# Wheeled drawing robot for a construction set

**Who needs it and why**
- The buyer is a construction-toy brand selling to homes and schools, for ages 10 and up.
- Children build a programmable robot that draws on a flat whiteboard.
- Volume: 100,000 sets a year.

**Drawing**
- Lines, arcs and circles 40 to 350 mm across.
- A 200 mm square closes within 5 mm.
- On a flat board, a turn on the spot moves the nib no more than 2 mm.
- The pen lifts at least 5 mm and stays up with the power off.
- It keeps marking where the board sags by 5 mm.
- Travel speed is 0.2 m/s on fresh cells.

**Limits**
- 250 mm long, 210 mm wide, 190 mm high.
- 950 g with cells and marker.
- Two hours of drawing per set of cells.

**Must fit**
- The brand's building system: 8 mm grid; 4.85 mm pin holes with 6.2 x 0.8 mm counterbores; cross axles 4.75 mm over the tips with 1.8 mm ribs.
- Its 9 V accessories, through six-way plugs 9.65 x 6.6 mm with offset latch.
- Whiteboard markers with 10 to 18 mm barrels, about 112 mm long, with an 8 mm nose and a shoulder 11 mm above the tip.
- AA cells and a USB type B cable.

**Use**
- Children build it, and change cells and marker, without tools.
- Building pieces serve in other builds.
- It is picked up between drawings; nothing may fall off.
- One key stops all motion, whatever the child's program does.
- Indoor use, to EN 71-1 and EN 62115.

**Maker**
- A contract toy and small-appliance maker with metal pressing, turning, die casting, plastic and rubber moulding, electronics assembly, printing and packing, and outside suppliers of motors, cables and fasteners.

## Design

**What the drawing asks of the machine**

The forces are small; position is the hard part. At 950 g the robot weighs 9.3 N. Rolling resistance of 5% is about 0.5 N, or 6 mN m at each of two 50 mm wheels. The nib must sit where the robot turns, and must neither carry weight nor be pushed into the board.

**1. The marker stands on the middle of the wheel axis**

Two driven wheels steer by their speed difference. A nib 60 mm ahead of their axis would draw a 120 mm circle during a turn on the spot. On the axis it draws a dot, so I put it there. Three driven omni wheels would also work, but add a fourth motor of about 80 g and a fourth motor port.

The track is 156 mm. For a 40 mm circle the wheels run on radii of 98 and 58 mm in opposite directions; for 350 mm, on 253 and 97 mm in the same direction.

**2. The tail must roll sideways**

About a third of the weight rests 160 mm behind the drive axis. A skid would drag there with about 0.9 N (3.1 N x 0.3) across wet ink. A swivel castor swings round at each reversal and pushes the tail sideways.

I use a 50 mm omni wheel with two rows of four rollers. Each roller spans 44.7 degrees and the rows are staggered by 45, so the rim is almost continuous. The rows touch the board 7 mm either side of the middle, so a straight line passes between them.

**3. The pen falls by weight and is lifted by cranks**

A lever driven rigidly could press with 0.17 N m / 0.08 m = 2.1 N, unloading wheels that carry only about 6.2 N. Instead, the lever hangs free on a pivot 80 mm behind the pen. Two 8 mm cranks lift it under two finger beams.

- At dead centre the cranks hold the nib 8 mm up without current.
- Turned down, they let it follow the board to more than 10 mm below the wheels. They catch the fingers when the robot is picked up.
- With about 0.3 N at the nib, the fingers carry 0.3 x 80 / 32 = 0.75 N. The cranks need 6 mN m.
- The cranks home on the keel beams. A full stall puts 0.5 N m / 8 mm = 63 N there, so the program homes gently.

The marker's nose stands in a fork that sets its height, and a band pulls its barrel into a 90 degree V. Barrels of 10 to 18 mm shift the axis by up to 2.8 mm at the V, but only about 0.6 mm at the nib, because the fork is close to the tip.

**4. One servo motor for all three drives**

| | Needed | Available at 9 V |
|---|---|---|
| Each wheel | 6 mN m rolling; about 80 at wheel slip | 170 mN m rated, 500 peak |
| Pen cranks | 6 mN m | the same |

Wheel slip at a friction of 1 is 9.3 N x 2/3 / 2 x 25 mm = 78 mN m, so the tyres slip before the motor reaches its rating.

The bought DC motor gives 13 mN m stalled. Four spur stages of 4, 3, 2 and 2 make 48:1, or 0.62 N m before losses. Acetal and nylon gears alternate on 2 mm steel pins. The encoder gives 360 counts per wheel turn, so one count is 157 / 360 = 0.44 mm of travel.

The hub discs run in plain bores of the shells. The wheel's 3.1 N acts 18 mm outside the hub on an acetal cross axle: 56 N mm over about 7.4 mm³ is 8 MPa.

The drive motors stand upright. This keeps their length out of the plan and leaves 52 mm between the drums for the marker. The lift motor lies under the controller.

**5. A frame that a child can pin together**

Beams are 7.4 mm wide and 7.8 mm thick, so neighbouring layers on the 8 mm grid clear each other by 0.2 mm. Hollow acetal pins snap in with about 18 N and hold about 25 N, both estimates to be tested. Frame and pen lever use 38 straight beams, six angle beams and two bent beams.

**6. Controller, heading and power**

Six AA cells lie side by side at 14.8 mm pitch and give 9 V. The controller is 112 mm long and 40 mm high. Ribs beside the contacts keep a reversed cell from connecting. The dark key puts the motor bridges to sleep through a latch, without any program. A gyro above the axis corrects heading errors that the encoders can't see when a tyre slips.

Four ribbons join the three motors and the gyro to the controller. Every motor body is fixed to the frame, so no ribbon crosses a moving joint.

**Making it at 100,000 sets a year**

- **Beams, housings, rims and pen holder:** ABS, injection moulded with 0.6 degree draft. At 3.8 million straight beams a year, hard tools are the obvious choice. Pockets between the holes avoid thick sections.
- **Pins and axles:** acetal, moulded lying in the parting; side cores form the pins' bores.
- **Gears:** acetal or nylon, mostly with pin gates in recesses away from running faces.
- **Tyres:** natural rubber, with a 44 mm bore stretched over a 45.1 mm rim.
- **Rollers:** TPU moulded over acetal cores that run on steel pins.
- **Key mat:** silicone, pressed over carbon pills.
- **Cell contacts:** nickel-plated spring steel from progressive dies.
- **Bought:** DC motors, steel pins, screws, sockets, plugs, ribbons, display, speaker, cells, marker and band.

**Order of assembly**

1. The factory builds and screws shut the motors, controller and gyro.
2. The child builds the omni wheel, drive wheels and pen lever aside.
3. Cranks, keel beams, lever and the uprights of one side go round the lift motor; the omni wheel goes in before the other side closes.
4. Rails, drive motors, controller and side beams follow, working outward.
5. Wheels, top frame and gyro go on, then the ribbons. Two corner beams close over the drive motors' plugs.

The marker changes from the front with the lever down. For new cells, unplug three ribbons at the controller's rear and one at the gyro, pull off both bent beams, and swing the controller up on its front pins.

**Check against the brief**

- **Size:** met, 222 x 184 x 170 mm.
- **Mass:** 830 g by estimate; to be weighed.
- **Circles of 40 to 350 mm:** met by the wheel geometry.
- **Square within 5 mm:** to be tested. The gears have a few degrees of backlash, and each degree is 0.44 mm at the tyre.
- **Turn on the spot within 2 mm:** 0.6 mm offset and 0.2 mm side play give a 1.3 mm circle. Backlash in the wheel that reverses shifts the nib by another 0.22 mm a degree, so three degrees bring it to about 2 mm, with no margin. The program must take up that slack before the other wheel starts; how is still to be worked out. Tyre slip is to be tested.
- **Pen lift:** met, 8 mm, held without current.
- **Sagging board:** reach met, more than 10 mm of float against 5; whether 0.3 N at the nib marks evenly is to be tested. In a 5 mm hollow the nib also moves 1.2 mm off the axis, so corners there are less sharp.
- **Speed:** about 90 rpm on fresh cells gives 0.24 m/s; to be tested.
- **Two hours:** about 0.45 A from 2 Ah cells suggests four; to be tested.
- **Building system, plugs, cells, USB and markers:** met by size: 8 mm grid, 4.85 mm holes, 4.75 mm axles, 9.65 x 6.6 mm plugs, AA bay, type B socket, and a V for 10 to 18 mm barrels. The same grid, holes and axles let the building pieces serve in other builds.
- **Work without tools:** no step of the child's needs one, but changing cells is slow. Each bent beam sits on four pins that hold about 25 N each, or 100 N pulled straight; whether a child can peel it off is to be tested. If not, it needs fewer pins.
- **Picking up:** not met yet, and to be tested. Held level by the gyro, the robot's weight acts about 53 mm behind the axis and pulls two of the gyro's pins with about 22 N each, against 25 N. The links below add leverage. Lift it by the side frames. Children will still grip the gyro, and a slight jerk uses up the last 3 N, so the robot can drop. Before release, the load from the gyro down to the side frames must hang on pins that lie across the pull, and this must pass a lifting test with jerks. Still to be worked out are the shape of that link, its way past the drive motors' ribbons, and how a child pins it to both side frames once they stand. The model doesn't have it yet: the pins of the gyro, the bracket and the cross beams still lie in line with the pull.
- **Stop key:** provided in hardware; to be tested.
- **EN 71-1 and EN 62115:** to be tested.
- **Wet ink:** open. After a square corner one tyre stands on the line just drawn; on curves and return passes, tyres and rollers can cross fresh lines. The buyer has yet to say whether smears are allowed. If not, the program must pause until the ink is dry, for a time to be found by test. Dry whiteboard ink still wipes off, so the test must also show whether the tyres and rollers then leave it whole.

design.py (build123d, millimetres) builds the pieces and their assembly, and ends with product, the parts list, where each made piece names the folder of its shop programs. Its other words: bodies: what moves as one, the first standing still; joins: how the copies of a body hold; joints: a tree, each at 0 in the pose drawn; flexible: thin and springy; stops: copies that meet at the end of a range; couples: gears, screws, belts and cables; followers: pushed along until they touch; rolls: how it runs on the floor; cables: drawn only; order: each copy with the way it comes from, and how far; show: about six seconds of the product at work; set: formed after fitting; along: threaded on before the wire is fixed; yearly: how many are made in a year; spec: the ratings, loads, sizes and flows of such a product; drives: what moves each axis; tools: tool points with their payload. Part 1 of 3:

FILE: design.py
import math
from collections import defaultdict
from functools import cache

from build123d import *

# A drawing rover of pinned kit beams. +x points to the rear; the marker stands on the middle of the wheel axis.


def polar(length, angle, start=(0, 0)):
    return start[0] + length * math.cos(math.radians(angle)), start[1] + length * math.sin(math.radians(angle))


def bearing(start, end):
    return math.degrees(math.atan2(end[1] - start[1], end[0] - start[0]))


# ---- The kit's standard faces: pin holes, pins and cross axles on an 8 mm grid
PITCH = 8.0
HOLE_D = 4.85
CBORE_D, CBORE_DEPTH = 6.2, 0.8
BEAM_W, BEAM_T = 7.4, 7.8
CORING_W, CORING_WEB, CORING_RING_D, CORING_DEPTH = 5.4, 2.8, 8.1, 2.9
PIN_D, PIN_BORE = 4.9, 3.2
PIN_BAND_D, PIN_CLEAR_D = 4.89, 4.8  # a long pin's sprung middle; what must slide or turn in a hole
PIN_COLLAR_D, PIN_COLLAR_L = 5.9, 1.7
PIN_FLAT = 2.5  # from the axis to a flat on the collar, which keeps the gate's mark 0.6 from the counterbore
PIN_LIP_R, PIN_LIP_OFFSET, PIN_LIP_RAMP = 2.4, 0.4, 0.35  # an eccentric ring on each leg, with a 45 degree back
PIN_SLOT_W, PIN_SLOT_L = 1.8, 6.6
AXLE_D, AXLE_RIB = 4.75, 1.8
BUSH_D = 7.2
GRIP, AXLE_GRIP, STEEL_GRIP = 0.05, 0.02, 0.02  # interference of the push fits: on pegs, on an axle's four tips, on steel pins
GRIP_LAND, RIB_LAND, RIB_PLAY = 0.8, 3, 0.02  # in a cross hole: the length that grips the tips, with about 10 N; length and play at the ribs
LEAD_IN, CHAMFER = 0.8, 0.4
PLAY = 0.2  # between neighbours on the grid, and in running fits
DRAFT = 0.6
SLOPE = math.tan(math.radians(DRAFT))
SHUT_OFF = 3  # the lean of an opening's edges, where one half of its mould shuts on the other
INSIDE_R = 0.8  # where the walls of a moulding meet inside it
SLOT_TRAVEL = 0.4  # of a pin or peg in a slot that takes up the scatter between two mouldings
KNOB_TEETH, KNOB_MODULE, KNOB_FACE = 24, 1.0, 3.8
STUB = 0.9  # the addendum of short teeth, in modules
SCREW_D, SCREW_PILOT, SCREW_CLEAR, SCREW_HEAD_D, SCREW_HEAD_H, SCREW_SINK_D = 2.2, 1.7, 2.5, 4.2, 1.8, 4.6
BOSS_D = 6.6
STEEL_PIN_D = 2.0
BOARD_T = 1.6

# ---- Six-way modular plug (6P6C, latch offset) and its socket
PLUG_W, PLUG_H, PLUG_IN, PLUG_OUT = 9.65, 6.6, 9.0, 5.0
LATCH_OFFSET, LATCH_W, LATCH_TAIL_W = 1.8, 5.6, 3.0
SOCKET_L, SOCKET_W, SOCKET_H = 11.5, 12.0, 12.0
SOCKET_AXIS = 7.4  # the plug's middle above the socket's base
RIBBON_W, CORE_D, RIBBON_GRIP = 4.6, 1.0, 4  # its five plain cores, beside the marked one; the length inside a plug

# ---- Wheels
TYRE_D, TYRE_W, TYRE_WALL, TYRE_MOUTH_D, TYRE_EDGE_R = 50, 28, 2.8, 33, 4
TYRE_BORE, TYRE_STRETCH = 44, 1.1
RIM_D, RIM_W, RIM_WALL, RIM_FACE = TYRE_BORE + TYRE_STRETCH, TYRE_W - 2 * TYRE_WALL, 1.6, 12.8
RIM_HUB_D, RIM_HUB_L, RIM_RIBS = 8.4, 11, 6
TRACK = 156
OMNI_D, OMNI_ROW, OMNI_PHASE = TYRE_D, 7, 60
ROLLERS, ROLLER_D, ROLLER_L, ROLLER_PIN_L = 4, 13, 19, 24
ROLLER_R = (OMNI_D - ROLLER_D) / 2
ROLLER_CORE_D, ROLLER_BOSS_D, ROLLER_CORE_L, ROLLER_DISH = 7, 4.2, ROLLER_L + 2 * PLAY, 0.5
SPIDER_R, SPIDER_FACE_R, SPIDER_T = 24.4, 18, 6.95
OMNI_SLEEVE_AF, OMNI_FLANGE_D, OMNI_FLANGE_T = 8.4, 14.5, 2
SPIDER_HUB_D = OMNI_SLEEVE_AF + 4.2

# ---- Servo motor: x from the hub along the neck, y toward the drum, z along the hub's axis
DRUM = (56, 16)
DRUM_R, DRUM_HALF, DRUM_SHOULDER, DRUM_FACE_R, DRUM_DISC_D = 19, 22, 19, 15.5, 12
SHELL_WALL, NECK_DECK = 1.5, 2.1
NOSE_R, NOSE_HALF = 13.5, 7
NECK_HALF, NECK_START, NECK_END, NECK_BACK = 11.9, 12.4, 75, -12
NECK_BELLY = (35, 20.3)
TAIL_END, TAIL_Y, TAIL_HALF = 83.8, (-3.5, 11), 9.5
NECK_HOLES = [(PITCH * k, -2 * PITCH) for k in (4, 5, 6)]
REAR_HOLES = [(PITCH * k, -PITCH) for k in (10, 11)]
SHELL_SCREWS, SHELL_SCREW_SEAT = [(17.6, -8), (20.5, 12.8), (56, -7.6), (79.4, 2.5)], 6.5
SPIGOTS, SPIGOT_D, SPIGOT_H = (SHELL_SCREWS[0], SHELL_SCREWS[-1]), 4.2, 1.5
STRIP_X, STRIP_Y, STRIP_W, STRIP_T = (27, 64), -6.6, 6.4, 1.2
STRIP_BED, TOE_W, TOE_REACH, TOE_T, TOE_LEG = NECK_HALF - 1, 2.6, 0.6, 1, 1.3
TOE_TOP = NECK_HALF - NECK_DECK - STRIP_BED - 0.05
GRILLE_FROM, GRILLE_TO, GRILLE_HALF, GRILLE_RIBS = 20, 140, 8, 11
JACK_MOUTH, JACK_BOX = 86.5, (73.4, 88, 7.7)  # the housing's two ends and its half width
JACK_FLOOR = 1.2 - GRILLE_HALF
JACK_EDGE_R, SHOULDER, SHOULDER_R, SHOULDER_HOLE_D = 1.5, (75.5, 30), 2.7, 2.4  # the corner between the ribbed strip and the housing
WIRE_SLOT_X, WIRE_SLOT_W = (69.9, 76.4), 7.2
HUB_D, HUB_T, HUB_PEG_D, HUB_PEG_R = 23.7, 7.9, 2.8, 6.3
HUB_LIP_R = 11
HUB_POCKET_R, HUB_SLOT_W = 10.5, 1.2
CAN_D, CAN_L, CAN_SCREW_R = 32, 19.5, 8.5
PLATE_Z, PLATE_T, PLATE_R = BEAM_T / 2, 2, 17.1
LUG_WEB = (64, 77, 3)  # from, to, thickness
# 48:1 in four stages, each as (module, teeth of the driver, teeth of the driven wheel)
STAGE_1, STAGE_2, STAGE_3, STAGE_4 = (0.4, 10, 40), (0.6, 9, 27), (0.75, 10, 20), (0.9, 10, 20)
FIRST_IDLER_TEETH, LAST_IDLER_TEETH, ENCODER_TEETH, ENCODER_WINDOWS = 30, 13, 32, 12
STAGE_1_Z, STAGE_2_Z, STAGE_3_Z, STAGE_4_Z, ENCODER_Z = (6.5, 8.7), (3.3, 6), (-8.2, -3.4), (-3, 3), (11.5, 13)
SLEEVE_D, SLEEVE_Z = 4, (STAGE_1_Z[0], 13.2)
END_PLAY, GEAR_PLAY, SEAT_PLAY = 0.1, 0.12, 0.04  # at each face of a gear; in its bore; round the pins that the upper shell slides onto
GATE_DISH, THIRD_GEAR_WEB = 0.7, 2  # the first is the depth of a recess that hides gate marks
LAST_IDLER = polar(STAGE_4[0] * (STAGE_4[2] + LAST_IDLER_TEETH) / 2, 8)
THIRD_GEAR = polar(STAGE_4[0] * (STAGE_4[1] + LAST_IDLER_TEETH) / 2, -3, LAST_IDLER)
SECOND_GEAR = polar(STAGE_3[0] * (STAGE_3[1] + STAGE_3[2]) / 2, -14, THIRD_GEAR)
FIRST_GEAR = polar(STAGE_2[0] * (STAGE_2[1] + STAGE_2[2]) / 2, 90, SECOND_GEAR)
TO_PINION, TO_WHEEL, ACROSS = STAGE_1[0] * (STAGE_1[1] + FIRST_IDLER_TEETH) / 2, STAGE_1[0] * (STAGE_1[2] + FIRST_IDLER_TEETH) / 2, math.dist(DRUM, FIRST_GEAR)
FIRST_IDLER = polar(TO_PINION, bearing(DRUM, FIRST_GEAR) - math.degrees(math.acos((TO_PINION**2 + ACROSS**2 - TO_WHEEL**2) / (2 * TO_PINION * ACROSS))), DRUM)
ENCODER = polar(STAGE_1[0] * (STAGE_1[1] + ENCODER_TEETH) / 2, 0, DRUM)
NECK_GEARS = {LAST_IDLER: STAGE_4_Z, THIRD_GEAR: (STAGE_3_Z[0], STAGE_4_Z[1]), SECOND_GEAR: (STAGE_3_Z[0], STAGE_2_Z[1]),
              FIRST_GEAR: (STAGE_4_Z[1], STAGE_1_Z[1])}
GEAR_PIN_L, DRUM_PIN_L, GEAR_BOSS_D, SEAT_LAND = 22, 16, 4.4, 2.5
CAN_SCREW_D, CAN_SCREW_L, CAN_THREAD_L = 2.5, 5, 4
ENCODER_BOARD, ENCODER_BOARD_AT = (20, 11), (57.5, 5.8, 13.8)  # size; middle of its bare face
BOARD_CLIPS, CLIP_T, CLIP_TOP, CLIP_NOTCH = (50.5, 60.2), 1.4, 11, 1.2
FORK_W, FORK_H, FORK_REACH, FORK_GAP = 4.6, 7.5, 6, 2.5
HEADER, HEADER_AT, HEADER_WAYS, HEADER_PITCH = (13.5, 5, 3.7), (-2.55, 0.1), 8, 1.5  # on the encoder board's back
HEADER_PINS = [(HEADER_AT[0] + (k - (HEADER_WAYS - 1) / 2) * HEADER_PITCH, HEADER_AT[1] + 1.8) for k in range(HEADER_WAYS)]
LEAD_PLUG, LEAD_PLUG_IN = (12.3, 4.5, 2.7), 3.5

# ---- Controller: x toward the display end, z from its underside
BRICK_L, BRICK_W, BRICK_H, BRICK_WALL, BRICK_SEAM = 112, 68, 40, 2, 19
COVER_L, COVER_EDGE_R = 96, 5
END_RIB_T = 1.4
COVER_GATE, GATE_ROOM = (0.9, 3), (0.8, 1, 3.3)  # the gate's width and height; depth, width and height of the recess over its mark
CAP_TOP, CAP_EDGE_R, CAP_CORNER_R, BODY_END_R = 39.2, 8, 3, 10
PAD_FACE, PAD_MIDDLE, PAD_Z = 4.5 * PITCH - PLAY / 2, 3 * PITCH, 4.5 * PITCH
PAD_HOLES = [(end * PAD_MIDDLE + dx, PAD_Z + dz) for end in (-1, 1) for dx, dz in ((-PITCH, 0), (0, 0), (PITCH, 0), (0, -PITCH))]
WINDOW_X, WINDOW = 21, (27, 43)
KEY_X, ENTER_KEY, STOP_KEY_X, STOP_KEY = -10, (10.5, 10.5), -23, (6.5, 10.5)
ARROW_Y, ARROW_SIDE = 13.6, 13
KEYS = [(KEY_X, 0), (STOP_KEY_X, 0), (KEY_X, -ARROW_Y), (KEY_X, ARROW_Y)]
KEY_PROUD, KEY_TRAVEL = 1.2, 0.8
KEY_FLANGE, KEY_STEM, KEY_SPIGOT, KEY_SPIGOT_H = 1.1, 4.8, 2.4, 3
VENTS, VENT_PITCH, VENT_W, VENT_X, VENT_Y, VENT_DROP = 4, 5, 1.1, 0.5, (-35, -28), 6.5
PORTS_Y, PORT_MOUTH, PORT = (22.5, 7.5, -7.5, -22.5), BRICK_L / 2 - BRICK_WALL - PLAY, (10.6, 10.6)
BRICK_SCREWS, BRICK_SCREW_SEAT, COVER_BOSS_D = [(end * 39.8, end * y) for end in (-1, 1) for y in (-13, 19)], 19.6, 5
USB_SOCKET = (16.3, 12, 11)
MAIN_BOARD, MAIN_BOARD_Z = (107, 62), 22.4
MAIN_BOARD_TOP = MAIN_BOARD_Z + BOARD_T
CELLS, CELL_D, CELL_L, CELL_PITCH, CELL_Z = 6, 14.3, 50.3, 14.8, 10.1  # AA, IEC LR6
CELLS_X = [(k - (CELLS - 1) / 2) * CELL_PITCH for k in range(CELLS)]
BAY_L, BAY_ROOF, LID_T = 90.6, 17.4, 1.8
LATCH_LEDGE, HOOK_W, HOOK_T, HOOK_BARB, NAIL_NOTCH = 12, 8, 1.2, 0.7, (2, 12)
HOOK_ROOT_W = 8.8
LID_GATE_Y, LID_GATE_ROOM = 12, (0.6, 3.6)  # where the lid's gate lies; depth and width of the recess beside its mark
CONTACT_T, CONTACT_R, CONTACT_BAR_W, CONTACT_LEG_W, CONTACT_ROOT = 0.25, 1.5, 3, 4, 0.1
CONTACT_LEG, CONTACT_TIP, CONTACT_BENDS = 7.6, 3.2, (86, 40)
CONTACT_TAB_X, CONTACT_TAB_W, CONTACT_TAB_H = 2.9, 1.4, 5.6
CONTACT_STUD_D, CONTACT_STUD_H, CONTACT_HOLE_D = 1.5, 1.4, 1.7
PLUS_STOP, MINUS_STOP = (24, 6), (25.75, 4.6)  # two ribs beside a contact: how far out their faces are, and the gap between them
STOP_T, STOP_END, STOP_FOOT, POLE_Y, POLE_SIGN = 1.2, 28.6, 6, 7, (5, 1.2, 0.3)
SEAM_RIB_T, SEAM_RIB_H, SEAM_RIB_INSET = 1.1, 2, 0.7
SWAGE_X, SWAGE_REACH, SWAGE_T = (5, 39.5), 0.85, 1.3
CONTACT_Y = CELL_L / 2 + CONTACT_ROOT + CONTACT_R + CONTACT_T + CONTACT_LEG * math.cos(math.radians(CONTACT_BENDS[0]))
TERMINAL_HOLES = [(x - CONTACT_TAB_X - CONTACT_R - CONTACT_T / 2, -CONTACT_Y - CONTACT_BAR_W / 2) for x in (CELLS_X[0], CELLS_X[-1])]
DISPLAY, DISPLAY_Z, TRAY_T = (29.6, 46, 2.8), 34.2, 1.3
FOAM, FOAM_SQUEEZED, FOAM_Y = (24, 4, 1.5), 1, 20
TRAY_Z = DISPLAY_Z - FOAM_SQUEEZED - TRAY_T
TRAY_LEGS = [(WINDOW_X + dx, dy) for dx in (-9, 9) for dy in (-20, 20)]
MAT_T, DOME_D, DOME_TOP_D, DOME_H, MAT_PEGS = 1, 8, 4.4, 4, [(-18, -7.5), (-18, 7.5)]
PILL_D, PILL_T = 3, 0.5
SPEAKER_AT, SPEAKER_D, SPEAKER_H = (VENT_X, -24), 12, 7.5
FLEX_SOCKET, FLEX_SOCKET_AT, FLEX_W = (3, 12, 4.5), (-1.2, 0), 8
RESET_AT, RESET_TUBE_D, RESET_HOLE_D = (48.6, PORTS_Y[-1]), 4.8, 2.4

# ---- Gyro: x and y as on the robot, z from its underside
GYRO_FRONT, GYRO_STEP, GYRO_REAR, GYRO_W, GYRO_NECK_W, GYRO_H, GYRO_WALL = -37, -4.5, 14, 30, 23, 18.4, 1.5
GYRO_LUGS = [[(-PITCH * k, side * 2 * PITCH) for k in (3, 2, 1)] for side in (-1, 1)]
GYRO_SOCKET, GYRO_SOCKET_MOUTH = (16, 13, 18.2), 12
GYRO_BOARD, GYRO_BOARD_Z, GYRO_SCREWS = (46.6, 19), 9, [(-31, 0), (-8.2, 0)]

# ---- Frame: heights are levels of the grid, counted from the wheel axis
AXLE_Z = TYRE_D / 2
MOTOR_Y, BRICK_X, OMNI_X = 6 * PITCH, 11 * PITCH, 20 * PITCH
FRONT_X, REAR_X, TOP_LEVEL = -3 * PITCH, 3 * PITCH, 12
LIFT_X, LIFT_LEVEL = 6 * PITCH, 3

# ---- Pen lift
PIVOT_X, LEVER_LEVEL, FINGER_LEVEL = 10 * PITCH, -1, 4.5
MARKER_D, MARKER_L, MARKER_NIB_D, MARKER_NOSE_D, MARKER_NOSE_L = 14, 112, 4, 8, 11
VEE_APEX, VEE_HALF, SHELF_T, SHELF_HALF, FORK_FRONT = MARKER_D / 2 * math.sqrt(2), 7.5, 2, 9, -3
HOLDER_H, HOLDER_HOLES_X = (FINGER_LEVEL - LEVER_LEVEL) * PITCH, (2 * PITCH, 3 * PITCH)
HOLDER_X, HOLDER_WALL, HOLDER_WEB, HOLDER_WEB_Y, CHEEK_IN, CHEEK_OUT = (10.4, 28.2), 2, 1.6, 5.6, 4.8, 7.2
HOLDER_FOOT, HOLDER_TOP = MARKER_NOSE_L - AXLE_Z - LEVER_LEVEL * PITCH - SHELF_T, HOLDER_H + HOLDER_WEB_Y + HOLDER_WEB / 2
HORN_X, HORN_Y, HORN_W, HORN_LIP, BAND_T = (15, 18), 19, 2.6, 1.5, 1.5
CRANK_FROM_PIVOT = (PIVOT_X - LIFT_X, (LIFT_LEVEL - LEVER_LEVEL) * PITCH)


def lever_angle(reach):
    """The lever's angle above level when its fingers lie on the cranks' hubs (reach 0) or on their upright noses (reach PITCH)."""
    return bearing((0, 0), CRANK_FROM_PIVOT) - math.degrees(math.asin((HOLDER_H - BEAM_W - reach) / math.hypot(*CRANK_FROM_PIVOT)))


# Up, the cranks stand at dead centre and the nib is 8 mm clear; down, it can follow the board 12 mm below the wheels.
LEVER_UP, LEVER_DOWN = lever_angle(PITCH), lever_angle(0)
CRANK_UP = 90 + LEVER_UP
CRANK_TOUCH = math.degrees(math.asin((HOLDER_H - BEAM_W - CRANK_FROM_PIVOT[1]) / PITCH))
CRANK_STOP = math.degrees(math.asin((BEAM_W - PITCH) / PITCH))  # the cranks lie on the keel beams
STANDING = (Align.CENTER, Align.CENTER, Align.MIN)
HANGING = (Align.CENTER, Align.CENTER, Align.MAX)
CUT = Mode.SUBTRACT
FLIP = Rot(180, 0, 0)


# ================================================================ Sketches and features that many pieces share
def row(count):
    return [(PITCH * k, 0) for k in range(count)]


def discs(spots, diameter):
    with BuildSketch() as sketch:
        with Locations(*spots):
            Circle(diameter / 2)
    return sketch.sketch


def panel(x, y, corner=0.0):
    """A rectangle between two x and two y."""
    with BuildSketch() as sketch:
        with Locations((sum(x) / 2, sum(y) / 2)):
            Rectangle(abs(x[1] - x[0]), abs(y[1] - y[0]))
        if corner:
            fillet(sketch.vertices(), corner)
    return sketch.sketch


def centred(size, at=(0, 0), more=0.0, corner=0.0):
    return panel(*[(middle - length / 2 - more, middle + length / 2 + more) for middle, length in zip(at, size)], corner)


def outline(*points):
    """A polygon that faces up, whichever way round its points run."""
    turn = sum(a[0] * b[1] - b[0] * a[1] for a, b in zip(points, [*points[1:], points[0]]))
    with BuildSketch() as sketch:
        Polygon(*(points if turn > 0 else points[::-1]), align=None)
    return sketch.sketch


def strap(path, width=BEAM_W):
    """A round-ended band along a path of points."""
    with BuildSketch() as sketch:
        for a, b in zip(path, path[1:]):
            with Locations(((a[0] + b[0]) / 2, (a[1] + b[1]) / 2)):
                SlotCenterToCenter(math.dist(a, b), width, rotation=bearing(a, b))
    return sketch.sketch


def cross(length, width):
    with BuildSketch() as sketch:
        Rectangle(length, width)
        Rectangle(width, length)
    return sketch.sketch


def spur(teeth, module, pressure=25, addendum=1.0, thinned=0.1):
    """An involute gear's outline with a tooth on +x; each tooth is thinned by so many modules, for backlash."""
    pitch_r = module * teeth / 2
    base_r, tip_r, root_r = pitch_r * math.cos(math.radians(pressure)), pitch_r + addendum * module, pitch_r - 1.25 * module
    involute = lambda r: math.degrees(math.tan(a := math.acos(min(base_r / r, 1))) - a)
    half = lambda r: math.degrees((math.pi / 2 - thinned) / teeth) + involute(pitch_r) - involute(r)
    with BuildSketch() as sketch:
        with BuildLine():
            for k in range(teeth):
                at, after = 360 * k / teeth, 360 * (k + 1) / teeth
                for side in (-1, 1):
                    ThreePointArc(*[polar(r, at + side * half(r)) for r in (root_r, pitch_r, tip_r)])
                Line(polar(tip_r, at - half(tip_r)), polar(tip_r, at + half(tip_r)))
                Line(polar(root_r, at + half(root_r)), polar(root_r, after - half(root_r)))
        make_face()
    return sketch.sketch


def drafted(sketch, start, end, lean=DRAFT):
    """The sketch extruded from one height to another, up or down, and narrowing by the mould's draft as it goes."""
    base, way = Plane.XY.offset(start), math.copysign(1, end - start)
    solids = []
    for face in sketch.faces():
        with BuildPart() as feature:
            extrude(base * face, abs(end - start), dir=(0, 0, way))
            if lean:
                draft([side for side in feature.faces() if abs(side.normal_at().Z) < 0.5], base, way * lean)
        solids.append(feature.solid())
    return Compound(solids)


def straight(sketch, start, end):
    return drafted(sketch, start, end, 0)


def pocket(sketch, mouth, floor):
    """The room of a drafted pocket, whose walls meet its floor in a fillet."""
    with BuildPart() as room:
        add(drafted(sketch, mouth, floor))
        fillet(room.edges().group_by(Axis.Z)[-1 if floor > mouth else 0], INSIDE_R)
    return room.part


def slot(spot, toward, width):
    """A short slot about a spot, which points toward another."""
    return strap([polar(end * SLOT_TRAVEL / 2, bearing(spot, toward), spot) for end in (-1, 1)], width)


def turned(*points):
    """The profile (radius, height) revolved about z."""
    with BuildPart() as feature:
        revolve(Plane.XZ * outline(*points), Axis.Z)
    return feature.part


@cache
def pin_hole():
    """The room of one pin hole, along z: narrowest in the middle, with a counterbore at each face."""
    seat = BEAM_T / 2 - CBORE_DEPTH
    half = [(HOLE_D / 2 + seat * SLOPE, seat), (CBORE_D / 2, seat), (CBORE_D / 2 + 0.04, PITCH / 2), (0, PITCH / 2)]
    return turned(*[(r, -z) for r, z in half[::-1]], (HOLE_D / 2, 0), *half)


@cache
def wall_hole():
    """A pin hole that is cored from its +z face alone; the pin's lip catches behind the wall."""
    seat = BEAM_T / 2 - CBORE_DEPTH
    return turned((0, -PITCH / 2), (HOLE_D / 2 - 0.01, -PITCH / 2), (HOLE_D / 2 + (seat + PITCH / 2) * SLOPE, seat), (CBORE_D / 2, seat),
                  (CBORE_D / 2 + 0.04, PITCH / 2), (0, PITCH / 2))


def cross_socket(depth, land=GRIP_LAND / 2):
    """The room for an axle, from its mouth at z = 0 downward. The cross carries the torque; it tapers to a short land that grips the axle's tips."""
    mouth_r, land_r, lead = (AXLE_D + PLAY) / 2, (AXLE_D - AXLE_GRIP) / 2, depth - min(RIB_LAND, depth - LEAD_IN)
    with BuildPart() as room:
        add(drafted(cross(2 * AXLE_D, AXLE_RIB + RIB_PLAY + PLAY), 0, -lead, math.degrees(math.atan(PLAY / 2 / lead))))
        extrude(room.faces().sort_by(Axis.Z)[0], depth - lead)
        add(turned((0, 0), (mouth_r, 0), (land_r, land - depth), (land_r, -depth), (0, -depth)), rotation=(0, 0, 45), mode=Mode.INTERSECT)
    return room.part


@cache
def cross_hole(length):
    with BuildPart() as room:
        add(Pos(0, 0, length / 2) * cross_socket(length / 2))
        mirror(about=Plane.XY)
    return room.part


@cache
def coring():
    """The two pockets between two holes of a beam."""
    with BuildSketch() as waist:
        Rectangle(PITCH / 2, CORING_W)
        add(discs([(-PITCH / 2, 0), (PITCH / 2, 0)], CORING_RING_D), mode=CUT)
        Rectangle(PITCH, CORING_WEB, mode=CUT)
    return drafted(waist.sketch, BEAM_T / 2, BEAM_T / 2 - CORING_DEPTH)


def between(spots):
    """The places of the pockets between neighbouring holes."""
    return [Location(((a[0] + b[0]) / 2, (a[1] + b[1]) / 2, 0), bearing(a, b)) for a, b in zip(spots, spots[1:]) if math.dist(a, b) < PITCH + PLAY]


# ================================================================ Kit pieces
def beam(path, holes, cross_holes=(), knee=None):
    """A kit beam along path, drafted both ways from its middle and cored from both faces."""
    with BuildPart() as piece:
        add(drafted(strap(path), 0, BEAM_T / 2))
        with Locations(*between([*cross_holes, *holes])):
            add(coring(), mode=CUT)
        if knee:
            add(drafted(strap(knee, HOLE_D), BEAM_T / 2, 0), mode=CUT)
        mirror(about=Plane.XY)
        with Locations(*holes):
            add(pin_hole(), mode=CUT)
        for spot in cross_holes:
            add(Pos(*spot) * cross_hole(BEAM_T), mode=CUT)
    return piece.part


def straight_beam(count):
    return beam([(0, 0), row(count)[-1]], row(count))


@cache
def make_beam_3():
    return straight_beam(3)


@cache
def make_beam_5():
    return straight_beam(5)


@cache
def make_beam_7():
    return straight_beam(7)


@cache
def make_beam_9():
    return straight_beam(9)


@cache
def make_beam_11():
    return straight_beam(11)


@cache
def make_beam_13():
    return straight_beam(13)


@cache
def make_beam_15():
    return straight_beam(15)


@cache
def make_angle_beam():
    """3 x 5 holes, with a cross hole at the end of the long leg."""
    holes = row(5)[1:] + [(4 * PITCH, -PITCH * k) for k in (1, 2)]
    return beam([(0, 0), holes[3], holes[-1]], holes, [(0, 0)])


@cache
def make_bent_beam():
    """Legs of 3 and 7 holes, joined at 45 degrees by a slotted knee."""
    short, long = [(-PITCH * k, 0) for k in (1, 2)], [(-4 * PITCH, -PITCH * k) for k in range(2, 9)]
    return beam([(0, 0), short[-1], long[0], long[-1]], short + long, [(0, 0)], [polar(6.6, 225, short[-1]), polar(6.6, 45, long[0])])


@cache
def make_crank():
    return beam(row(2), row(2)[1:], [(0, 0)])


@cache
def make_cross_block():
    """Two holes along z, and one across them along y."""
    with BuildPart() as piece:
        add(drafted(strap([(3.8, 0), (2 * PITCH, 0)]), 0, BEAM_T / 2))
        add(straight(panel((-PITCH, 3.6), (-PITCH, PITCH)), BEAM_W / 2 - 0.8, PITCH), mode=CUT)
        with Locations(*between(row(3)[1:])):
            add(coring(), mode=CUT)
        mirror(about=Plane.XY)
        Cylinder(BEAM_W / 2, BEAM_T, rotation=(90, 0, 0))
        add(pin_hole(), rotation=(90, 0, 0), mode=CUT)
        with Locations(*row(3)[1:]):
            add(pin_hole(), mode=CUT)
    return piece.part


def axle(length, diameter=AXLE_D):
    """A cross axle along x, with a lead-in at each end."""
    with BuildPart() as piece:
        Cylinder(diameter / 2, length - PLAY, rotation=(0, 90, 0))
        chamfer(piece.edges().filter_by(GeomType.CIRCLE), 0.5)
        with BuildSketch(Plane.YZ):
            with GridLocations(AXLE_RIB + AXLE_D, AXLE_RIB + AXLE_D, 2, 2):
                RectangleRounded(AXLE_D, AXLE_D, 0.05)
        extrude(amount=length, both=True, mode=CUT)
    return piece.part


@cache
def make_axle_7():
    return axle(7 * PITCH)


@cache
def make_axle_10():
    return axle(10 * PITCH)


@cache
def make_axle_block():
    """Two pin holes, and an axle stub in line with them."""
    with BuildPart() as piece:
        add(beam(row(2), row(2)))
        add(Pos(2 * PITCH - 0.5, 0) * axle(PITCH + 1))
        with Locations((1.5 * PITCH - 0.6, 0)):
            Cylinder(PIN_COLLAR_D / 2, 0.6, rotation=(0, 90, 0))
    return piece.part


@cache
def make_bracket():
    """The grey U behind the gyro: closed on top, with a hole at each corner."""
    corners = [(PITCH, -2 * PITCH), (REAR_X, -2 * PITCH), (REAR_X, 2 * PITCH), (PITCH, 2 * PITCH)]
    with BuildPart() as piece:
        add(drafted(strap(corners), 0, BEAM_T / 2))
        mirror(about=Plane.XY)
        for a, b in zip(corners, corners[1:]):
            channel = strap([polar(6.2, bearing(a, b), a), polar(6.2, bearing(b, a), b)], 4.6)
            add(pocket(channel, -BEAM_T / 2, BEAM_T / 2 - 1.5), mode=CUT)
        for x, y in (corners[0], corners[-1]):
            add(drafted(centred((3.2, 5), (x + 5.6, y), corner=0.8), BEAM_T / 2, BEAM_T / 2 - 0.4), mode=CUT)
        with Locations(*corners):
            add(pin_hole(), mode=CUT)
    return piece.part


def pin(pitches, flat=PIN_FLAT):
    """A hollow kit pin along x, one pitch behind its collar and so many ahead.
    Each slotted end snaps into a counterbore with about 18 N, and pulls out with 25 N."""
    ends = {-1: PLAY / 2 - PITCH, 1: pitches * PITCH - PLAY / 2}
    r, collar, low = PIN_D / 2, PIN_COLLAR_L / 2, PIN_LIP_R - PIN_LIP_RAMP
    half = lambda way: [(ends[way], 0), (ends[way], r - 0.1), (ends[way] - way * 0.2, r), (way * collar, r), (way * collar, PIN_COLLAR_D / 2)]
    lip = turned((0, 0), (low - 0.15, 0), (PIN_LIP_R, CBORE_DEPTH - PIN_LIP_RAMP), (low - 0.1, CBORE_DEPTH + 0.1), (0, CBORE_DEPTH + 0.1))
    with BuildPart() as piece:
        revolve(outline(*half(1), *half(-1)[::-1]), Axis.X)
        for way, x in ends.items():
            for side in (-1, 1):
                add(Plane((x, side * PIN_LIP_OFFSET, 0), (0, -side, 0), (-way, 0, 0)) * lip)
        Cylinder(PIN_BORE / 2, 2 * pitches * PITCH, rotation=(0, 90, 0), mode=CUT)
        for x in ends.values():
            extrude(strap([(x - PIN_SLOT_L + PIN_SLOT_W / 2, 0), (x + PIN_SLOT_L - PIN_SLOT_W / 2, 0)], PIN_SLOT_W), PITCH, both=True, mode=CUT)
        if flat:
            add(straight(centred((PITCH, PITCH)), flat, PITCH), mode=CUT)
    return piece.part


@cache
def make_pin():
    return pin(1)


@cache
def make_long_pin():
    """Its middle pitch is slotted, and springs into the middle beam's hole with about 15 N; where the tube is closed, it clears that hole."""
    clear, band, outside = PIN_CLEAR_D / 2, PIN_BAND_D / 2, PIN_COLLAR_D / 2
    start, middle, end = PIN_COLLAR_L / 2, PITCH / 2, 2 * PITCH - PIN_SLOT_L
    with BuildPart() as piece:
        add(pin(2))
        add(Plane.YZ * turned((outside, start), (clear, start), (band, middle - 1), (band, middle + 1), (clear, PITCH - 1), (clear, end),
                              (PIN_D / 2 + 0.02, end + 2.5), (outside, end + 2.5)), mode=CUT)
        extrude(strap([(middle - 1.7, 0), (middle + 2.3, 0)], PIN_SLOT_W), PITCH, both=True, mode=CUT)
    return piece.part


@cache
def make_axle_pin():
    """A pin ahead of its collar and an axle stub behind it. The pen lever turns on the stub and bears on the collar, with END_PLAY at each side."""
    with BuildPart() as piece:
        add(pin(1, flat=None))
        split(bisect_by=Plane.YZ, keep=Keep.TOP)
        add(Plane.YZ * straight(discs([(0, 0)], PIN_COLLAR_D), END_PLAY - (PITCH - BEAM_T) / 2 - CBORE_DEPTH, 0))
        add(Pos(-PITCH / 2, 0) * axle(PITCH, PIN_CLEAR_D))
    return piece.part


def bush(length):
    with BuildPart() as piece:
        add(turned((0, 0), (BUSH_D / 2, 0), (BUSH_D / 2 - 0.02, 0.8), (BUSH_D / 2 - 0.2, 1), (BUSH_D / 2 - 0.25, length / 2 - 0.2),
                   (BUSH_D / 2 - 0.45, length / 2), (0, length / 2)))
        mirror(about=Plane.XY)
        add(cross_hole(length), mode=CUT)
    return piece.part


@cache
def make_bush():
    return bush(BEAM_T)


@cache
def make_half_bush():
    return bush(PITCH / 2 - PLAY / 2)


@cache
def make_knob_gear():
    """The kit's 24-tooth gear, module 1; here it is the knob on the lift axle."""
    holes = [(x * PITCH / 2, y * PITCH / 2) for x, y in ((-1, -1), (1, -1), (1, 1), (-1, 1))]
    with BuildPart() as piece:
        add(straight(spur(KNOB_TEETH, KNOB_MODULE, 20, STUB), 0, KNOB_FACE / 2))
        add(drafted(discs([(0, 0)], 19.4), KNOB_FACE / 2, 0.9), mode=CUT)
        add(drafted(discs([(0, 0), *holes], BEAM_W), 0, BEAM_T / 2))
        mirror(about=Plane.XY)
        with Locations(*holes):
            add(pin_hole(), mode=CUT)
        add(cross_hole(BEAM_T), mode=CUT)
    return piece.part


# ================================================================ Wheels
@cache
def make_tyre():
    with BuildPart() as piece:
        Cylinder(TYRE_D / 2, TYRE_W)
        fillet(piece.edges().filter_by(GeomType.CIRCLE), TYRE_EDGE_R)
        Cylinder(TYRE_BORE / 2, RIM_W, mode=CUT)
        Cylinder(TYRE_MOUTH_D / 2, TYRE_W, mode=CUT)
        mouths = piece.edges().filter_by(GeomType.CIRCLE).filter_by(lambda edge: edge.radius < TYRE_MOUTH_D / 2 + 0.1 and abs(edge.center().Z) > RIM_W / 2 + 1)
        fillet(mouths, 1)
    return piece.part


@cache
def make_rim():
    """A cup with a closed face; its hub and ribs are inside."""
    r, face_r, half, lean = RIM_D / 2, TYRE_MOUTH_D / 2 - 0.1, RIM_W / 2, RIM_W * SLOPE
    back = RIM_FACE - RIM_WALL
    with BuildPart() as piece:
        add(turned((0, RIM_FACE), (face_r - 0.6, RIM_FACE), (face_r, RIM_FACE - 0.6), (face_r + 0.05, half), (r - lean - 0.8, half),
                   (r - lean, half - 0.8), (r, -half),
                   (r - RIM_WALL, -half), (r - RIM_WALL - lean, half - RIM_WALL), (face_r - RIM_WALL, half - RIM_WALL), (face_r - RIM_WALL - 1, back),
                   (0, back)))
        corners = piece.edges().filter_by(GeomType.CIRCLE).filter_by_position(Axis.Z, half - RIM_WALL - PLAY, half - RIM_WALL + PLAY)
        fillet(corners.sort_by(SortBy.RADIUS)[-1], INSIDE_R)
        for k in range(RIM_RIBS):
            add(drafted(strap([polar(RIM_HUB_D / 2 - 0.5, 360 * k / RIM_RIBS + 15), polar(r - RIM_WALL - 0.4, 360 * k / RIM_RIBS + 15)], 1.1), half,
                        half - 7))
        add(drafted(discs([(0, 0)], RIM_HUB_D), back + 0.2, back - RIM_HUB_L))
        add(Pos(0, 0, back - RIM_HUB_L) * FLIP * cross_socket(RIM_HUB_L - 1, RIB_LAND), mode=CUT)
    return piece.part


def roller_core_form():
    half = [(ROLLER_CORE_D / 2 - 0.1, 3), (ROLLER_BOSS_D / 2 + 0.05, 7), (ROLLER_BOSS_D / 2, ROLLER_CORE_L / 2), (0, ROLLER_CORE_L / 2)]
    return turned(*[(r, -z) for r, z in half[::-1]], (ROLLER_CORE_D / 2, 0), *half)


@cache
def make_roller_core():
    """The roller's bearing: it runs on the steel pin, and its two small ends keep the soft tread off the spiders."""
    with BuildPart() as piece:
        add(roller_core_form())
        for end in (-1, 1):
            add(drafted(discs([(0, 0)], STEEL_PIN_D + PLAY + ROLLER_CORE_L * SLOPE), end * ROLLER_CORE_L / 2, 0), mode=CUT)
    return piece.part


@cache
def make_roller():
    """A barrel whose outline is an arc of the omni wheel's circle, moulded over its core."""
    end_r = math.sqrt((OMNI_D / 2) ** 2 - (ROLLER_L / 2) ** 2) - ROLLER_R
    with BuildPart() as piece:
        with BuildSketch(Plane.XZ):
            with BuildLine():
                ThreePointArc((end_r, -ROLLER_L / 2), (ROLLER_D / 2, 0), (end_r, ROLLER_L / 2))
                Polyline((end_r, ROLLER_L / 2), (0, ROLLER_L / 2), (0, -ROLLER_L / 2), (end_r, -ROLLER_L / 2))
            make_face()
        revolve(axis=Axis.Z)
        for end in (-1, 1):  # dished ends keep the rubber off the frame
            add(drafted(discs([(0, 0)], 2 * end_r - 0.8), end * ROLLER_L / 2, end * (ROLLER_L / 2 - ROLLER_DISH), 20), mode=CUT)
        add(roller_core_form(), mode=CUT)
    return piece.part


def octagon(across):
    with BuildSketch() as sketch:
        RegularPolygon(across / 2, 8, major_radius=False)
    return sketch.sketch


@cache
def make_spider():
    """One of the two plates that clamp the pins of a row of rollers; z = 0 is the face between them."""
    end, inner = ROLLER_L / 2 + 0.3, ROLLER_R - ROLLER_D / 2 - 0.4
    bay = outline((inner + 1.9, -end), (OMNI_D, -end), (OMNI_D, end), (inner + 1.9, end), (inner + 0.2, end / 3), (inner, 0), (inner + 0.2, -end / 3))
    with BuildSketch() as star:
        Circle(SPIDER_R + 1)
        with PolarLocations(0, ROLLERS):
            add(bay, mode=CUT)
    with BuildPart() as piece:
        with BuildSketch(Plane.XZ):
            with BuildLine():
                RadiusArc((SPIDER_FACE_R, SPIDER_T), (SPIDER_R, 0), SPIDER_T + 1.5)
                Polyline((SPIDER_R, 0), (0, 0), (0, SPIDER_T), (SPIDER_FACE_R, SPIDER_T))
            make_face()
        revolve(axis=Axis.Z)
        add(drafted(star.sketch, 0, SPIDER_T), mode=Mode.INTERSECT)
        add(drafted(discs([(0, 0)], 2 * inner - 3.2), 0, SPIDER_T - 1.8), mode=CUT)
        add(drafted(discs([(0, 0)], SPIDER_HUB_D), SPIDER_T - 1, GATE_DISH))  # it ends short of that face, and carries the gate's mark
        with PolarLocations(0, ROLLERS, 45):
            add(drafted(outline((14.6, -0.8), (20.6, -3.4), (20.6, 3.4), (14.6, 0.8)), 0, 4.2), mode=CUT)
        with PolarLocations(ROLLER_R, ROLLERS):
            Cylinder(STEEL_PIN_D / 2, ROLLER_PIN_L + PLAY, rotation=(90, 0, 0), mode=CUT)
        add(drafted(octagon(OMNI_SLEEVE_AF - GRIP + 2 * SPIDER_T * SLOPE), SPIDER_T, 0), mode=CUT)
    return piece.part


@cache
def make_omni_hub():
    """An eight-sided sleeve along x, which keys two spiders, with a flange at its outer end."""
    length = 2 * OMNI_ROW
    with BuildPart() as piece:
        add(Plane.YZ * straight(octagon(OMNI_SLEEVE_AF), 0, length))
        chamfer(piece.faces().sort_by(Axis.X)[0].edges(), 0.4)
        add(Plane.YZ * turned((0, length - 0.05), (OMNI_FLANGE_D / 2, length + 0.05), (OMNI_FLANGE_D / 2, length + 1.2),
                              (OMNI_FLANGE_D / 2 - 1.5, length + OMNI_FLANGE_T - 0.1), (0, length + OMNI_FLANGE_T)))
        add(Plane.YZ * Pos(0, 0, (length + OMNI_FLANGE_T) / 2) * cross_hole(length + OMNI_FLANGE_T), mode=CUT)
    return piece.part


# ================================================================ Pen holder
def holder_seats():
    """The rooms for the marker, both open to the front: a 90 degree V in the top shelf, and a round-ended fork in the foot."""
    vee = outline((VEE_APEX, 0), (VEE_APEX - VEE_HALF, VEE_HALF), (-PITCH, VEE_HALF), (-PITCH, -VEE_HALF), (VEE_APEX - VEE_HALF, -VEE_HALF))
    fork = strap([(-PITCH, 0), (0, 0)], MARKER_NOSE_D)
    with BuildPart() as rooms:
        extrude(Plane.XZ.offset(-HOLDER_TOP) * vee, SHELF_T + 1, both=True)
        extrude(Plane.XZ.offset(-HOLDER_FOOT) * fork, SHELF_T + 1, both=True)
    return rooms.part


def holder_pockets():
    """The three pockets between the cheeks and their cross webs, open to the rear."""
    webs = [HOLDER_FOOT + HOLDER_WEB / 2, HOLDER_WEB_Y, HOLDER_H - HOLDER_WEB_Y, HOLDER_TOP - HOLDER_WEB / 2]
    mouth = CHEEK_IN + (HOLDER_X[1] - HOLDER_HOLES_X[0]) * SLOPE
    return [Plane.YZ * drafted(panel((low + HOLDER_WEB / 2, high - HOLDER_WEB / 2), (-mouth, mouth), 0.8), HOLDER_X[1] + 1, HOLDER_X[0] + HOLDER_WALL)
            for low, high in zip(webs, webs[1:])]


def horn_gap():
    """The room for the band under a horn's lip."""
    return straight(panel((HORN_X[1], HOLDER_X[1] + 1), (HORN_Y - HORN_W, HORN_Y + HORN_W)), CHEEK_OUT, CHEEK_OUT + BAND_T + PLAY)


@cache
def make_pen_holder():
    """A box, upright along y, with two pin holes at each end of each cheek. The marker goes in from the front: its nose stands in the fork,
    which sets its height and centres it, and a band pulls its barrel into the V. Barrels of 10 to 18 bring the nib within 0.6 of the wheel axis."""
    with BuildPart() as piece:
        add(drafted(panel(HOLDER_X, (HOLDER_FOOT, HOLDER_TOP)), 0, CHEEK_OUT))
        add(drafted(panel((FORK_FRONT, HOLDER_X[0] + 1), (HOLDER_FOOT, HOLDER_FOOT + SHELF_T)), 0, CHEEK_OUT))
        add(drafted(panel((VEE_APEX - VEE_HALF, HOLDER_X[0] + HOLDER_WALL), (HOLDER_TOP - SHELF_T, HOLDER_TOP)), 0, SHELF_HALF))
        add(drafted(panel((HORN_X[0], HORN_X[1] + HORN_LIP), (HORN_Y - HORN_W / 2, HORN_Y + HORN_W / 2), 0.6), CHEEK_OUT,
                    CHEEK_OUT + BAND_T + PLAY + HORN_LIP))
        add(horn_gap(), mode=CUT)
        for y in (0, HOLDER_H):
            lug = [(x, y) for x in HOLDER_HOLES_X]
            add(drafted(strap(lug, BEAM_W + 0.2), CHEEK_OUT, PITCH + BEAM_T / 2))
            with Locations(*[Pos(0, 0, PITCH) * place for place in between(lug)]):
                add(coring(), mode=CUT)
            with Locations(*[(*spot, PITCH) for spot in lug]):
                add(wall_hole(), mode=CUT)
        mirror(about=Plane.XY)
        add([holder_seats(), *holder_pockets()], mode=CUT)
    return piece.part


@cache
def make_marker():
    r, nib, nose = MARKER_D / 2, MARKER_NIB_D / 2, MARKER_NOSE_D / 2
    with BuildPart() as piece:
        add(turned((0, 0), (nib - 1.2, 0), (nib, 2), (nib, 6), (nose - 0.8, 6), (nose, MARKER_NOSE_L - SHELF_T), (nose, MARKER_NOSE_L),
                   (r - 0.6, MARKER_NOSE_L + 0.5), (r, 14), (r, MARKER_L - 9), (r - 1, MARKER_L - 9), (r - 1.3, MARKER_L), (0, MARKER_L)))
    return piece.part


@cache
def make_rubber_band():
    """As it lies, stretched by a third: hooked on one horn, doubled round the marker's front, and hooked on the other. It pulls with about 6 N."""
    r, end = MARKER_D / 2, HORN_X[1] + BAND_T
    with BuildSketch() as plan:
        for more, mode in ((BAND_T, Mode.ADD), (0, CUT)):
            half = [(0, r + more), (HOLDER_X[0], CHEEK_OUT + more), (end, CHEEK_OUT + more)]
            Circle(r + more, mode=mode)
            add(outline(*half, *[(x, -z) for x, z in half[::-1]]), mode=mode)
    with BuildSketch() as side:
        add(panel((-MARKER_D, end), (-HORN_W / 2 - BAND_T, HORN_W / 2 + BAND_T), BAND_T))
        add(panel((-MARKER_D, HORN_X[1]), (-HORN_W / 2, HORN_W / 2)), mode=CUT)
    with BuildPart() as piece:
        extrude(Plane.XZ * plan.sketch, PITCH, both=True)
        extrude(side.sketch, MARKER_D, both=True, mode=Mode.INTERSECT)
    return piece.part


# ================================================================ Bought pieces that several units use
def steel_pin(length):
    with BuildPart() as piece:
        Cylinder(STEEL_PIN_D / 2, length, align=STANDING)
        chamfer(piece.edges().filter_by(GeomType.CIRCLE), 0.2)
    return piece.part


@cache
def make_gear_pin():
    return steel_pin(GEAR_PIN_L)


@cache
def make_drum_pin():
    return steel_pin(DRUM_PIN_L)


@cache
def make_roller_pin():
    return steel_pin(ROLLER_PIN_L)


def pan_screw(diameter, length, head_d, head_h, point):
    r = diameter / 2
    with BuildPart() as piece:
        add(turned((0, -length), (point[0], -length), (r, point[1] - length), (r, 0), (head_d / 2, 0), (head_d / 2, head_h / 2), (head_d / 3, head_h),
                   (0, head_h)))
        with Locations((0, 0, head_h)):
            with PolarLocations(0, 2, angular_range=180):
                Box(head_d / 2, 0.5, head_h / 2, align=HANGING, mode=CUT)
    return piece.part


@cache
def make_case_screw():
    return pan_screw(SCREW_D, 13, SCREW_HEAD_D, SCREW_HEAD_H, (0.2, 1.8))


@cache
def make_gyro_screw():
    return pan_screw(SCREW_D, 9.5, SCREW_HEAD_D, SCREW_HEAD_H, (0.2, 1.8))


@cache
def make_can_screw():
    return pan_screw(CAN_SCREW_D, CAN_SCREW_L, 5, 2.1, (0.95, 0.3))


def socket(length, width, height):
    """A 6P6C modular jack: its mouth is at x = 0 and looks along +x, its base is at z = 0."""
    floor = height - SOCKET_H + SOCKET_AXIS - PLUG_H / 2 - 0.1
    with BuildPart() as piece:
        add(straight(panel((-length, 0), (-width / 2, width / 2)), 0, height))
        add(straight(panel((-PLUG_IN, 0), (-PLUG_W / 2 - 0.1, PLUG_W / 2 + 0.1)), floor, floor + PLUG_H + 0.2), mode=CUT)
        add(straight(panel((-PLUG_IN, -1.5), (LATCH_OFFSET - LATCH_W / 2 - 0.1, LATCH_OFFSET + LATCH_W / 2 + 0.1)), floor - 2.8, floor), mode=CUT)
        add(straight(panel((-1.5, 0), (LATCH_OFFSET - LATCH_W / 2 - 0.1, LATCH_OFFSET + LATCH_W / 2 + 0.1)), floor - 1.1, floor), mode=CUT)
        add(straight(panel((-1.5, 0), (LATCH_OFFSET - LATCH_TAIL_W / 2 - 0.1, LATCH_OFFSET + LATCH_TAIL_W / 2 + 0.1)), floor - 2.8, floor), mode=CUT)
    return piece.part


@cache
def make_socket():
    return socket(SOCKET_L, SOCKET_W, SOCKET_H)


@cache
def make_gyro_socket():
    return socket(*GYRO_SOCKET)


@cache
def make_plug():
    """A 6P6C modular plug, about its middle line; x = 0 lies in the socket's mouth."""
    under = -PLUG_H / 2
    arm = lambda x, drop: Plane.XZ.offset(-LATCH_OFFSET) * outline((0.5 - PLUG_IN, under + 0.1), (0.5 - PLUG_IN, under - 0.7), (x, under - drop),
                                                                   (x, under - drop + 0.7), (2 - PLUG_IN, under - 0.2), (2 - PLUG_IN, under + 0.1))
    with BuildPart() as piece:
        add(straight(panel((-PLUG_IN, PLUG_OUT), (-PLUG_W / 2, PLUG_W / 2)), under, -under))
        chamfer(piece.faces().sort_by(Axis.X)[0].edges(), 0.3)
        extrude(arm(-1.55, 1.8), LATCH_W / 2, both=True)
        extrude(arm(PLUG_OUT, 2.3), LATCH_TAIL_W / 2, both=True)
        add(straight(panel((PLUG_OUT - RIBBON_GRIP, PLUG_OUT), (-RIBBON_W / 2, RIBBON_W / 2)), -CORE_D / 2, CORE_D / 2), mode=CUT)
    return piece.part


# ================================================================ Servo motor
def shell_plan(start, end, inset):
    """The neck in plan, from x = start to the rear wall at x = end."""
    rise = (NECK_BELLY[1] - NOSE_R) / NECK_BELLY[0]
    with BuildSketch() as plan:
        add(outline((start, NECK_BACK + inset), (end - inset, NECK_BACK + inset), (end - inset, TAIL_Y[1] - 2), (DRUM[0], NECK_BELLY[1] - inset),
                    (NECK_BELLY[0], NECK_BELLY[1] - inset), (start, NOSE_R + rise * start - inset)))
        fillet(plan.vertices().filter_by_position(Axis.X, end - inset - 0.1, end).filter_by_position(Axis.Y, NECK_BACK - 1, NECK_BACK + inset + 0.1),
               3.5 - inset)
    return plan.sketch

def shell_form(inset):
    """The outside of a half shell or, with inset, its room."""
    drum_r, deck = DRUM_R - inset, NECK_DECK if inset else 0
    with BuildSketch() as nose:
        Circle(NOSE_R - inset)
        add(outline((5, NECK_BACK + inset), (NECK_START + 3, NECK_BACK + inset),
                    (NECK_START + 3, NOSE_R + (NECK_BELLY[1] - NOSE_R) / NECK_BELLY[0] * (NECK_START + 3) - inset), (0, NOSE_R - inset), (0, 0)))
    top, shoulder = DRUM_HALF - inset - (0.4 if inset else 0), DRUM_SHOULDER - inset / 2
    with BuildPart() as form:
        add(drafted(nose.sketch, 0, NOSE_HALF - inset))
        add(drafted(shell_plan(NECK_START + inset, NECK_END, inset), 0, NECK_HALF - deck))
        add(drafted(panel((NECK_END - 5, TAIL_END - inset), (TAIL_Y[0] + inset, TAIL_Y[1] - inset), 2 - inset), 0, TAIL_HALF - inset))
        add(Pos(*DRUM) * turned((0, 0), (drum_r, 0), (drum_r - shoulder * SLOPE, shoulder), (drum_r - 1, shoulder + 1.5 - inset / 4),
                                (DRUM_FACE_R - inset / 3, top), (0, top)))
    return form.part


def grille_sector(more=0.0):
    return outline(DRUM, *[polar(2 * DRUM_R, angle, DRUM) for angle in (GRILLE_FROM - 10, 80, GRILLE_TO + more)])


def jack_plan(more=0.0):
    return panel((JACK_BOX[0] - more, JACK_BOX[1] + more), (DRUM[1] - JACK_BOX[2] - more, DRUM[1] + JACK_BOX[2] + more), JACK_EDGE_R + more)


def lug_web(more=0.0):
    return panel(LUG_WEB[:2], (REAR_HOLES[0][1] - LUG_WEB[2] / 2 - more, REAR_HOLES[0][1] + LUG_WEB[2] / 2 + more))


def shell_notches():
    """Where the carrier comes through the wall of a half shell; they widen toward the seam."""
    jack = panel((JACK_BOX[0] - 3, JACK_BOX[1]), (DRUM[1] - JACK_BOX[2] - PLAY / 2, DRUM[1] + JACK_BOX[2] + PLAY / 2))
    notches = ((grille_sector(0.5), GRILLE_HALF), (jack, GRILLE_HALF), (lug_web(0.1), PLATE_Z + 0.05))
    return [drafted(plan, top, 0, -SHUT_OFF) for plan, top in notches]


def neck_lug_plan():
    (first, y), last = NECK_HOLES[0], NECK_HOLES[-1][0]
    with BuildSketch() as plan:
        add(strap([NECK_HOLES[0], NECK_HOLES[-1]]))
        add(outline((first - BEAM_W / 2 + 0.3, y + 1), (last + BEAM_W / 2 - 0.3, y + 1), (last + BEAM_W / 2 + 1, NECK_BACK + 0.6),
                    (first - BEAM_W / 2 - 1, NECK_BACK + 0.6)))
    return plan.sketch


def strip_plan(more=0.0):
    return strap([(x, 0) for x in STRIP_X], STRIP_W + 2 * more)


def strip_tips(more, back, width):
    """The two tips of the neck strip's plan: so much larger than the strip, and reaching back by so much from its ends."""
    with BuildSketch() as tips:
        add(strip_plan(more))
        add(panel((0, NECK_END), (-width / 2, width / 2)), mode=Mode.INTERSECT)
        add(panel((STRIP_X[0] - STRIP_W / 2 + back, STRIP_X[1] + STRIP_W / 2 - back), (-width, width)), mode=CUT)
    return tips.sketch


def pin_seat(spot, mouth, floor, diameter, datum=None):
    """The room of a cored hole for a steel pin: a lead-in, a taper, and at its floor a straight land of this diameter.
    With a datum elsewhere, it is a slot that points there."""
    r, way = diameter / 2, math.copysign(1, floor - mouth)
    neck, land = mouth + way * (CHAMFER + END_PLAY), floor - way * min(SEAT_LAND, abs(floor - mouth) - LEAD_IN)
    wide = r + abs(land - neck) * SLOPE
    flank = [(wide + CHAMFER + END_PLAY, mouth), (wide, neck), (r, land), (r, floor)]
    if datum in (None, spot):
        return Pos(*spot) * turned((0, mouth), *flank, (0, floor))
    with BuildPart() as room:
        loft([Plane.XY.offset(z) * slot(spot, datum, 2 * half) for half, z in flank], ruled=True)
    return room.part


@cache
def half_shell():
    """What both shells share: walls, the hub's bore, the neck lug, the screw bosses and the bed of the neck strip."""
    lug_z = PITCH - BEAM_T / 2
    with BuildPart() as piece:
        add(shell_form(0))
        add(shell_form(SHELL_WALL), mode=CUT)
        add(turned((HUB_LIP_R - 0.05, PITCH / 2), (HUB_LIP_R, 0), (NOSE_R - 0.3, 0), (NOSE_R - 0.25, NOSE_HALF - 0.3),
                   (HUB_LIP_R - 0.05, NOSE_HALF - 0.3)))
        add(drafted(discs([LAST_IDLER], STAGE_4[0] * (LAST_IDLER_TEETH + 3)), 0, PITCH / 2 - END_PLAY), mode=CUT)
        add(drafted(discs([(0, 0)], HUB_D + PLAY + 0.1), NOSE_HALF + 0.5, PITCH / 2 - END_PLAY), mode=CUT)
        for spot in SHELL_SCREWS:
            add(drafted(discs([spot], BOSS_D), (NECK_HALF - NECK_DECK if spot[0] < NECK_END else TAIL_HALF - SHELL_WALL) + 0.2, 0))
        for notch in shell_notches():
            add(notch, mode=CUT)
        add(drafted(neck_lug_plan(), lug_z, NECK_HALF))
        with Locations(*[Pos(0, 0, PITCH) * place for place in between(NECK_HOLES)]):
            add(coring(), mode=CUT)
        with Locations(*[(*spot, PITCH) for spot in NECK_HOLES]):
            add(pin_hole(), mode=CUT)
        add(drafted(discs([DRUM], 2 * DRUM_FACE_R - 2), DRUM_HALF, DRUM_HALF - 0.4, 30), mode=CUT)
        add(drafted(discs([DRUM], DRUM_DISC_D), DRUM_HALF - 0.4, DRUM_HALF - 0.1, 30))
        with Locations((0, STRIP_Y)):
            add(straight(strip_plan(PLAY / 2), NECK_HALF, STRIP_BED), mode=CUT)
            add(straight(strip_tips(PLAY / 2, TOE_LEG + TOE_REACH + PLAY, TOE_W + 2 * PLAY), STRIP_BED, NECK_HALF - NECK_DECK), mode=CUT)
    return piece.part


@cache
def make_upper_shell():
    """The half over the encoder. Two spigots guide it, its seats lead in the six pins that register it, and the screws go in from its side.
    Each idler's seat is round; the other seats, and that of the far spigot, are slots that point to it, and bear the teeth's load on their flanks."""
    ceiling, drum_ceiling = NECK_HALF - NECK_DECK, DRUM_HALF - SHELL_WALL - 0.4
    with BuildPart() as piece:
        add(half_shell())
        for spot, (_, top) in NECK_GEARS.items():
            add(drafted(discs([spot], GEAR_BOSS_D), ceiling + 0.1, top + END_PLAY))
            add(pin_seat(spot, top, GEAR_PIN_L / 2 + END_PLAY, STEEL_PIN_D + SEAT_PLAY, LAST_IDLER), mode=CUT)
        add(drafted(discs([FIRST_IDLER, ENCODER], GEAR_BOSS_D), drum_ceiling + 0.1, SLEEVE_Z[1] + END_PLAY))
        for spot in (FIRST_IDLER, ENCODER):
            add(pin_seat(spot, SLEEVE_Z[1], PLATE_Z + DRUM_PIN_L + PLAY, STEEL_PIN_D + SEAT_PLAY, FIRST_IDLER), mode=CUT)
        board_y = ENCODER_BOARD_AT[1] + BOARD_T / 2
        add(drafted(centred((8, 4), (DRUM[0], board_y)), drum_ceiling + 0.1, ENCODER_BOARD_AT[2] + ENCODER_BOARD[1] / 2))
        add(drafted(discs(SHELL_SCREWS, SCREW_SINK_D), NECK_HALF, SHELL_SCREW_SEAT), mode=CUT)
        add(drafted(discs(SHELL_SCREWS, SCREW_CLEAR + 0.1), 0, SHELL_SCREW_SEAT), mode=CUT)
        for seat in (discs(SPIGOTS[:1], SPIGOT_D + PLAY), slot(SPIGOTS[1], LAST_IDLER, SPIGOT_D + PLAY)):
            add(drafted(seat, 0, SPIGOT_H + PLAY), mode=CUT)
    return piece.part


@cache
def make_lower_shell():
    """The half over the DC motor; the gear pins are pressed into it, and stand upright for the gears and the upper shell."""
    floor = NECK_DECK - NECK_HALF
    with BuildPart() as piece:
        mirror(half_shell(), about=Plane.XY)
        for spot, (bottom, _) in NECK_GEARS.items():
            add(drafted(discs([spot], GEAR_BOSS_D), floor - 0.1, bottom - END_PLAY))
            add(pin_seat(spot, bottom, -GEAR_PIN_L / 2, STEEL_PIN_D - STEEL_GRIP), mode=CUT)
        tips = STAGE_3[0] * (STAGE_3[2] + 2 * STUB)  # the third gear's teeth pass close by the idler's boss
        add(Pos(*THIRD_GEAR) * dish(2 * GEAR_BOSS_D, tips + 3 * PLAY + 0.1, 0, floor), mode=CUT)
        with Locations(*SPIGOTS):
            r = SPIGOT_D / 2
            add(turned((0, 0), (r, 0), (r - SPIGOT_H * SLOPE, SPIGOT_H - CHAMFER), (r - CHAMFER, SPIGOT_H), (0, SPIGOT_H)))
        add(drafted(discs(SHELL_SCREWS, SCREW_PILOT + 0.08), SPIGOT_H, SHELL_WALL - TAIL_HALF), mode=CUT)
    return piece.part
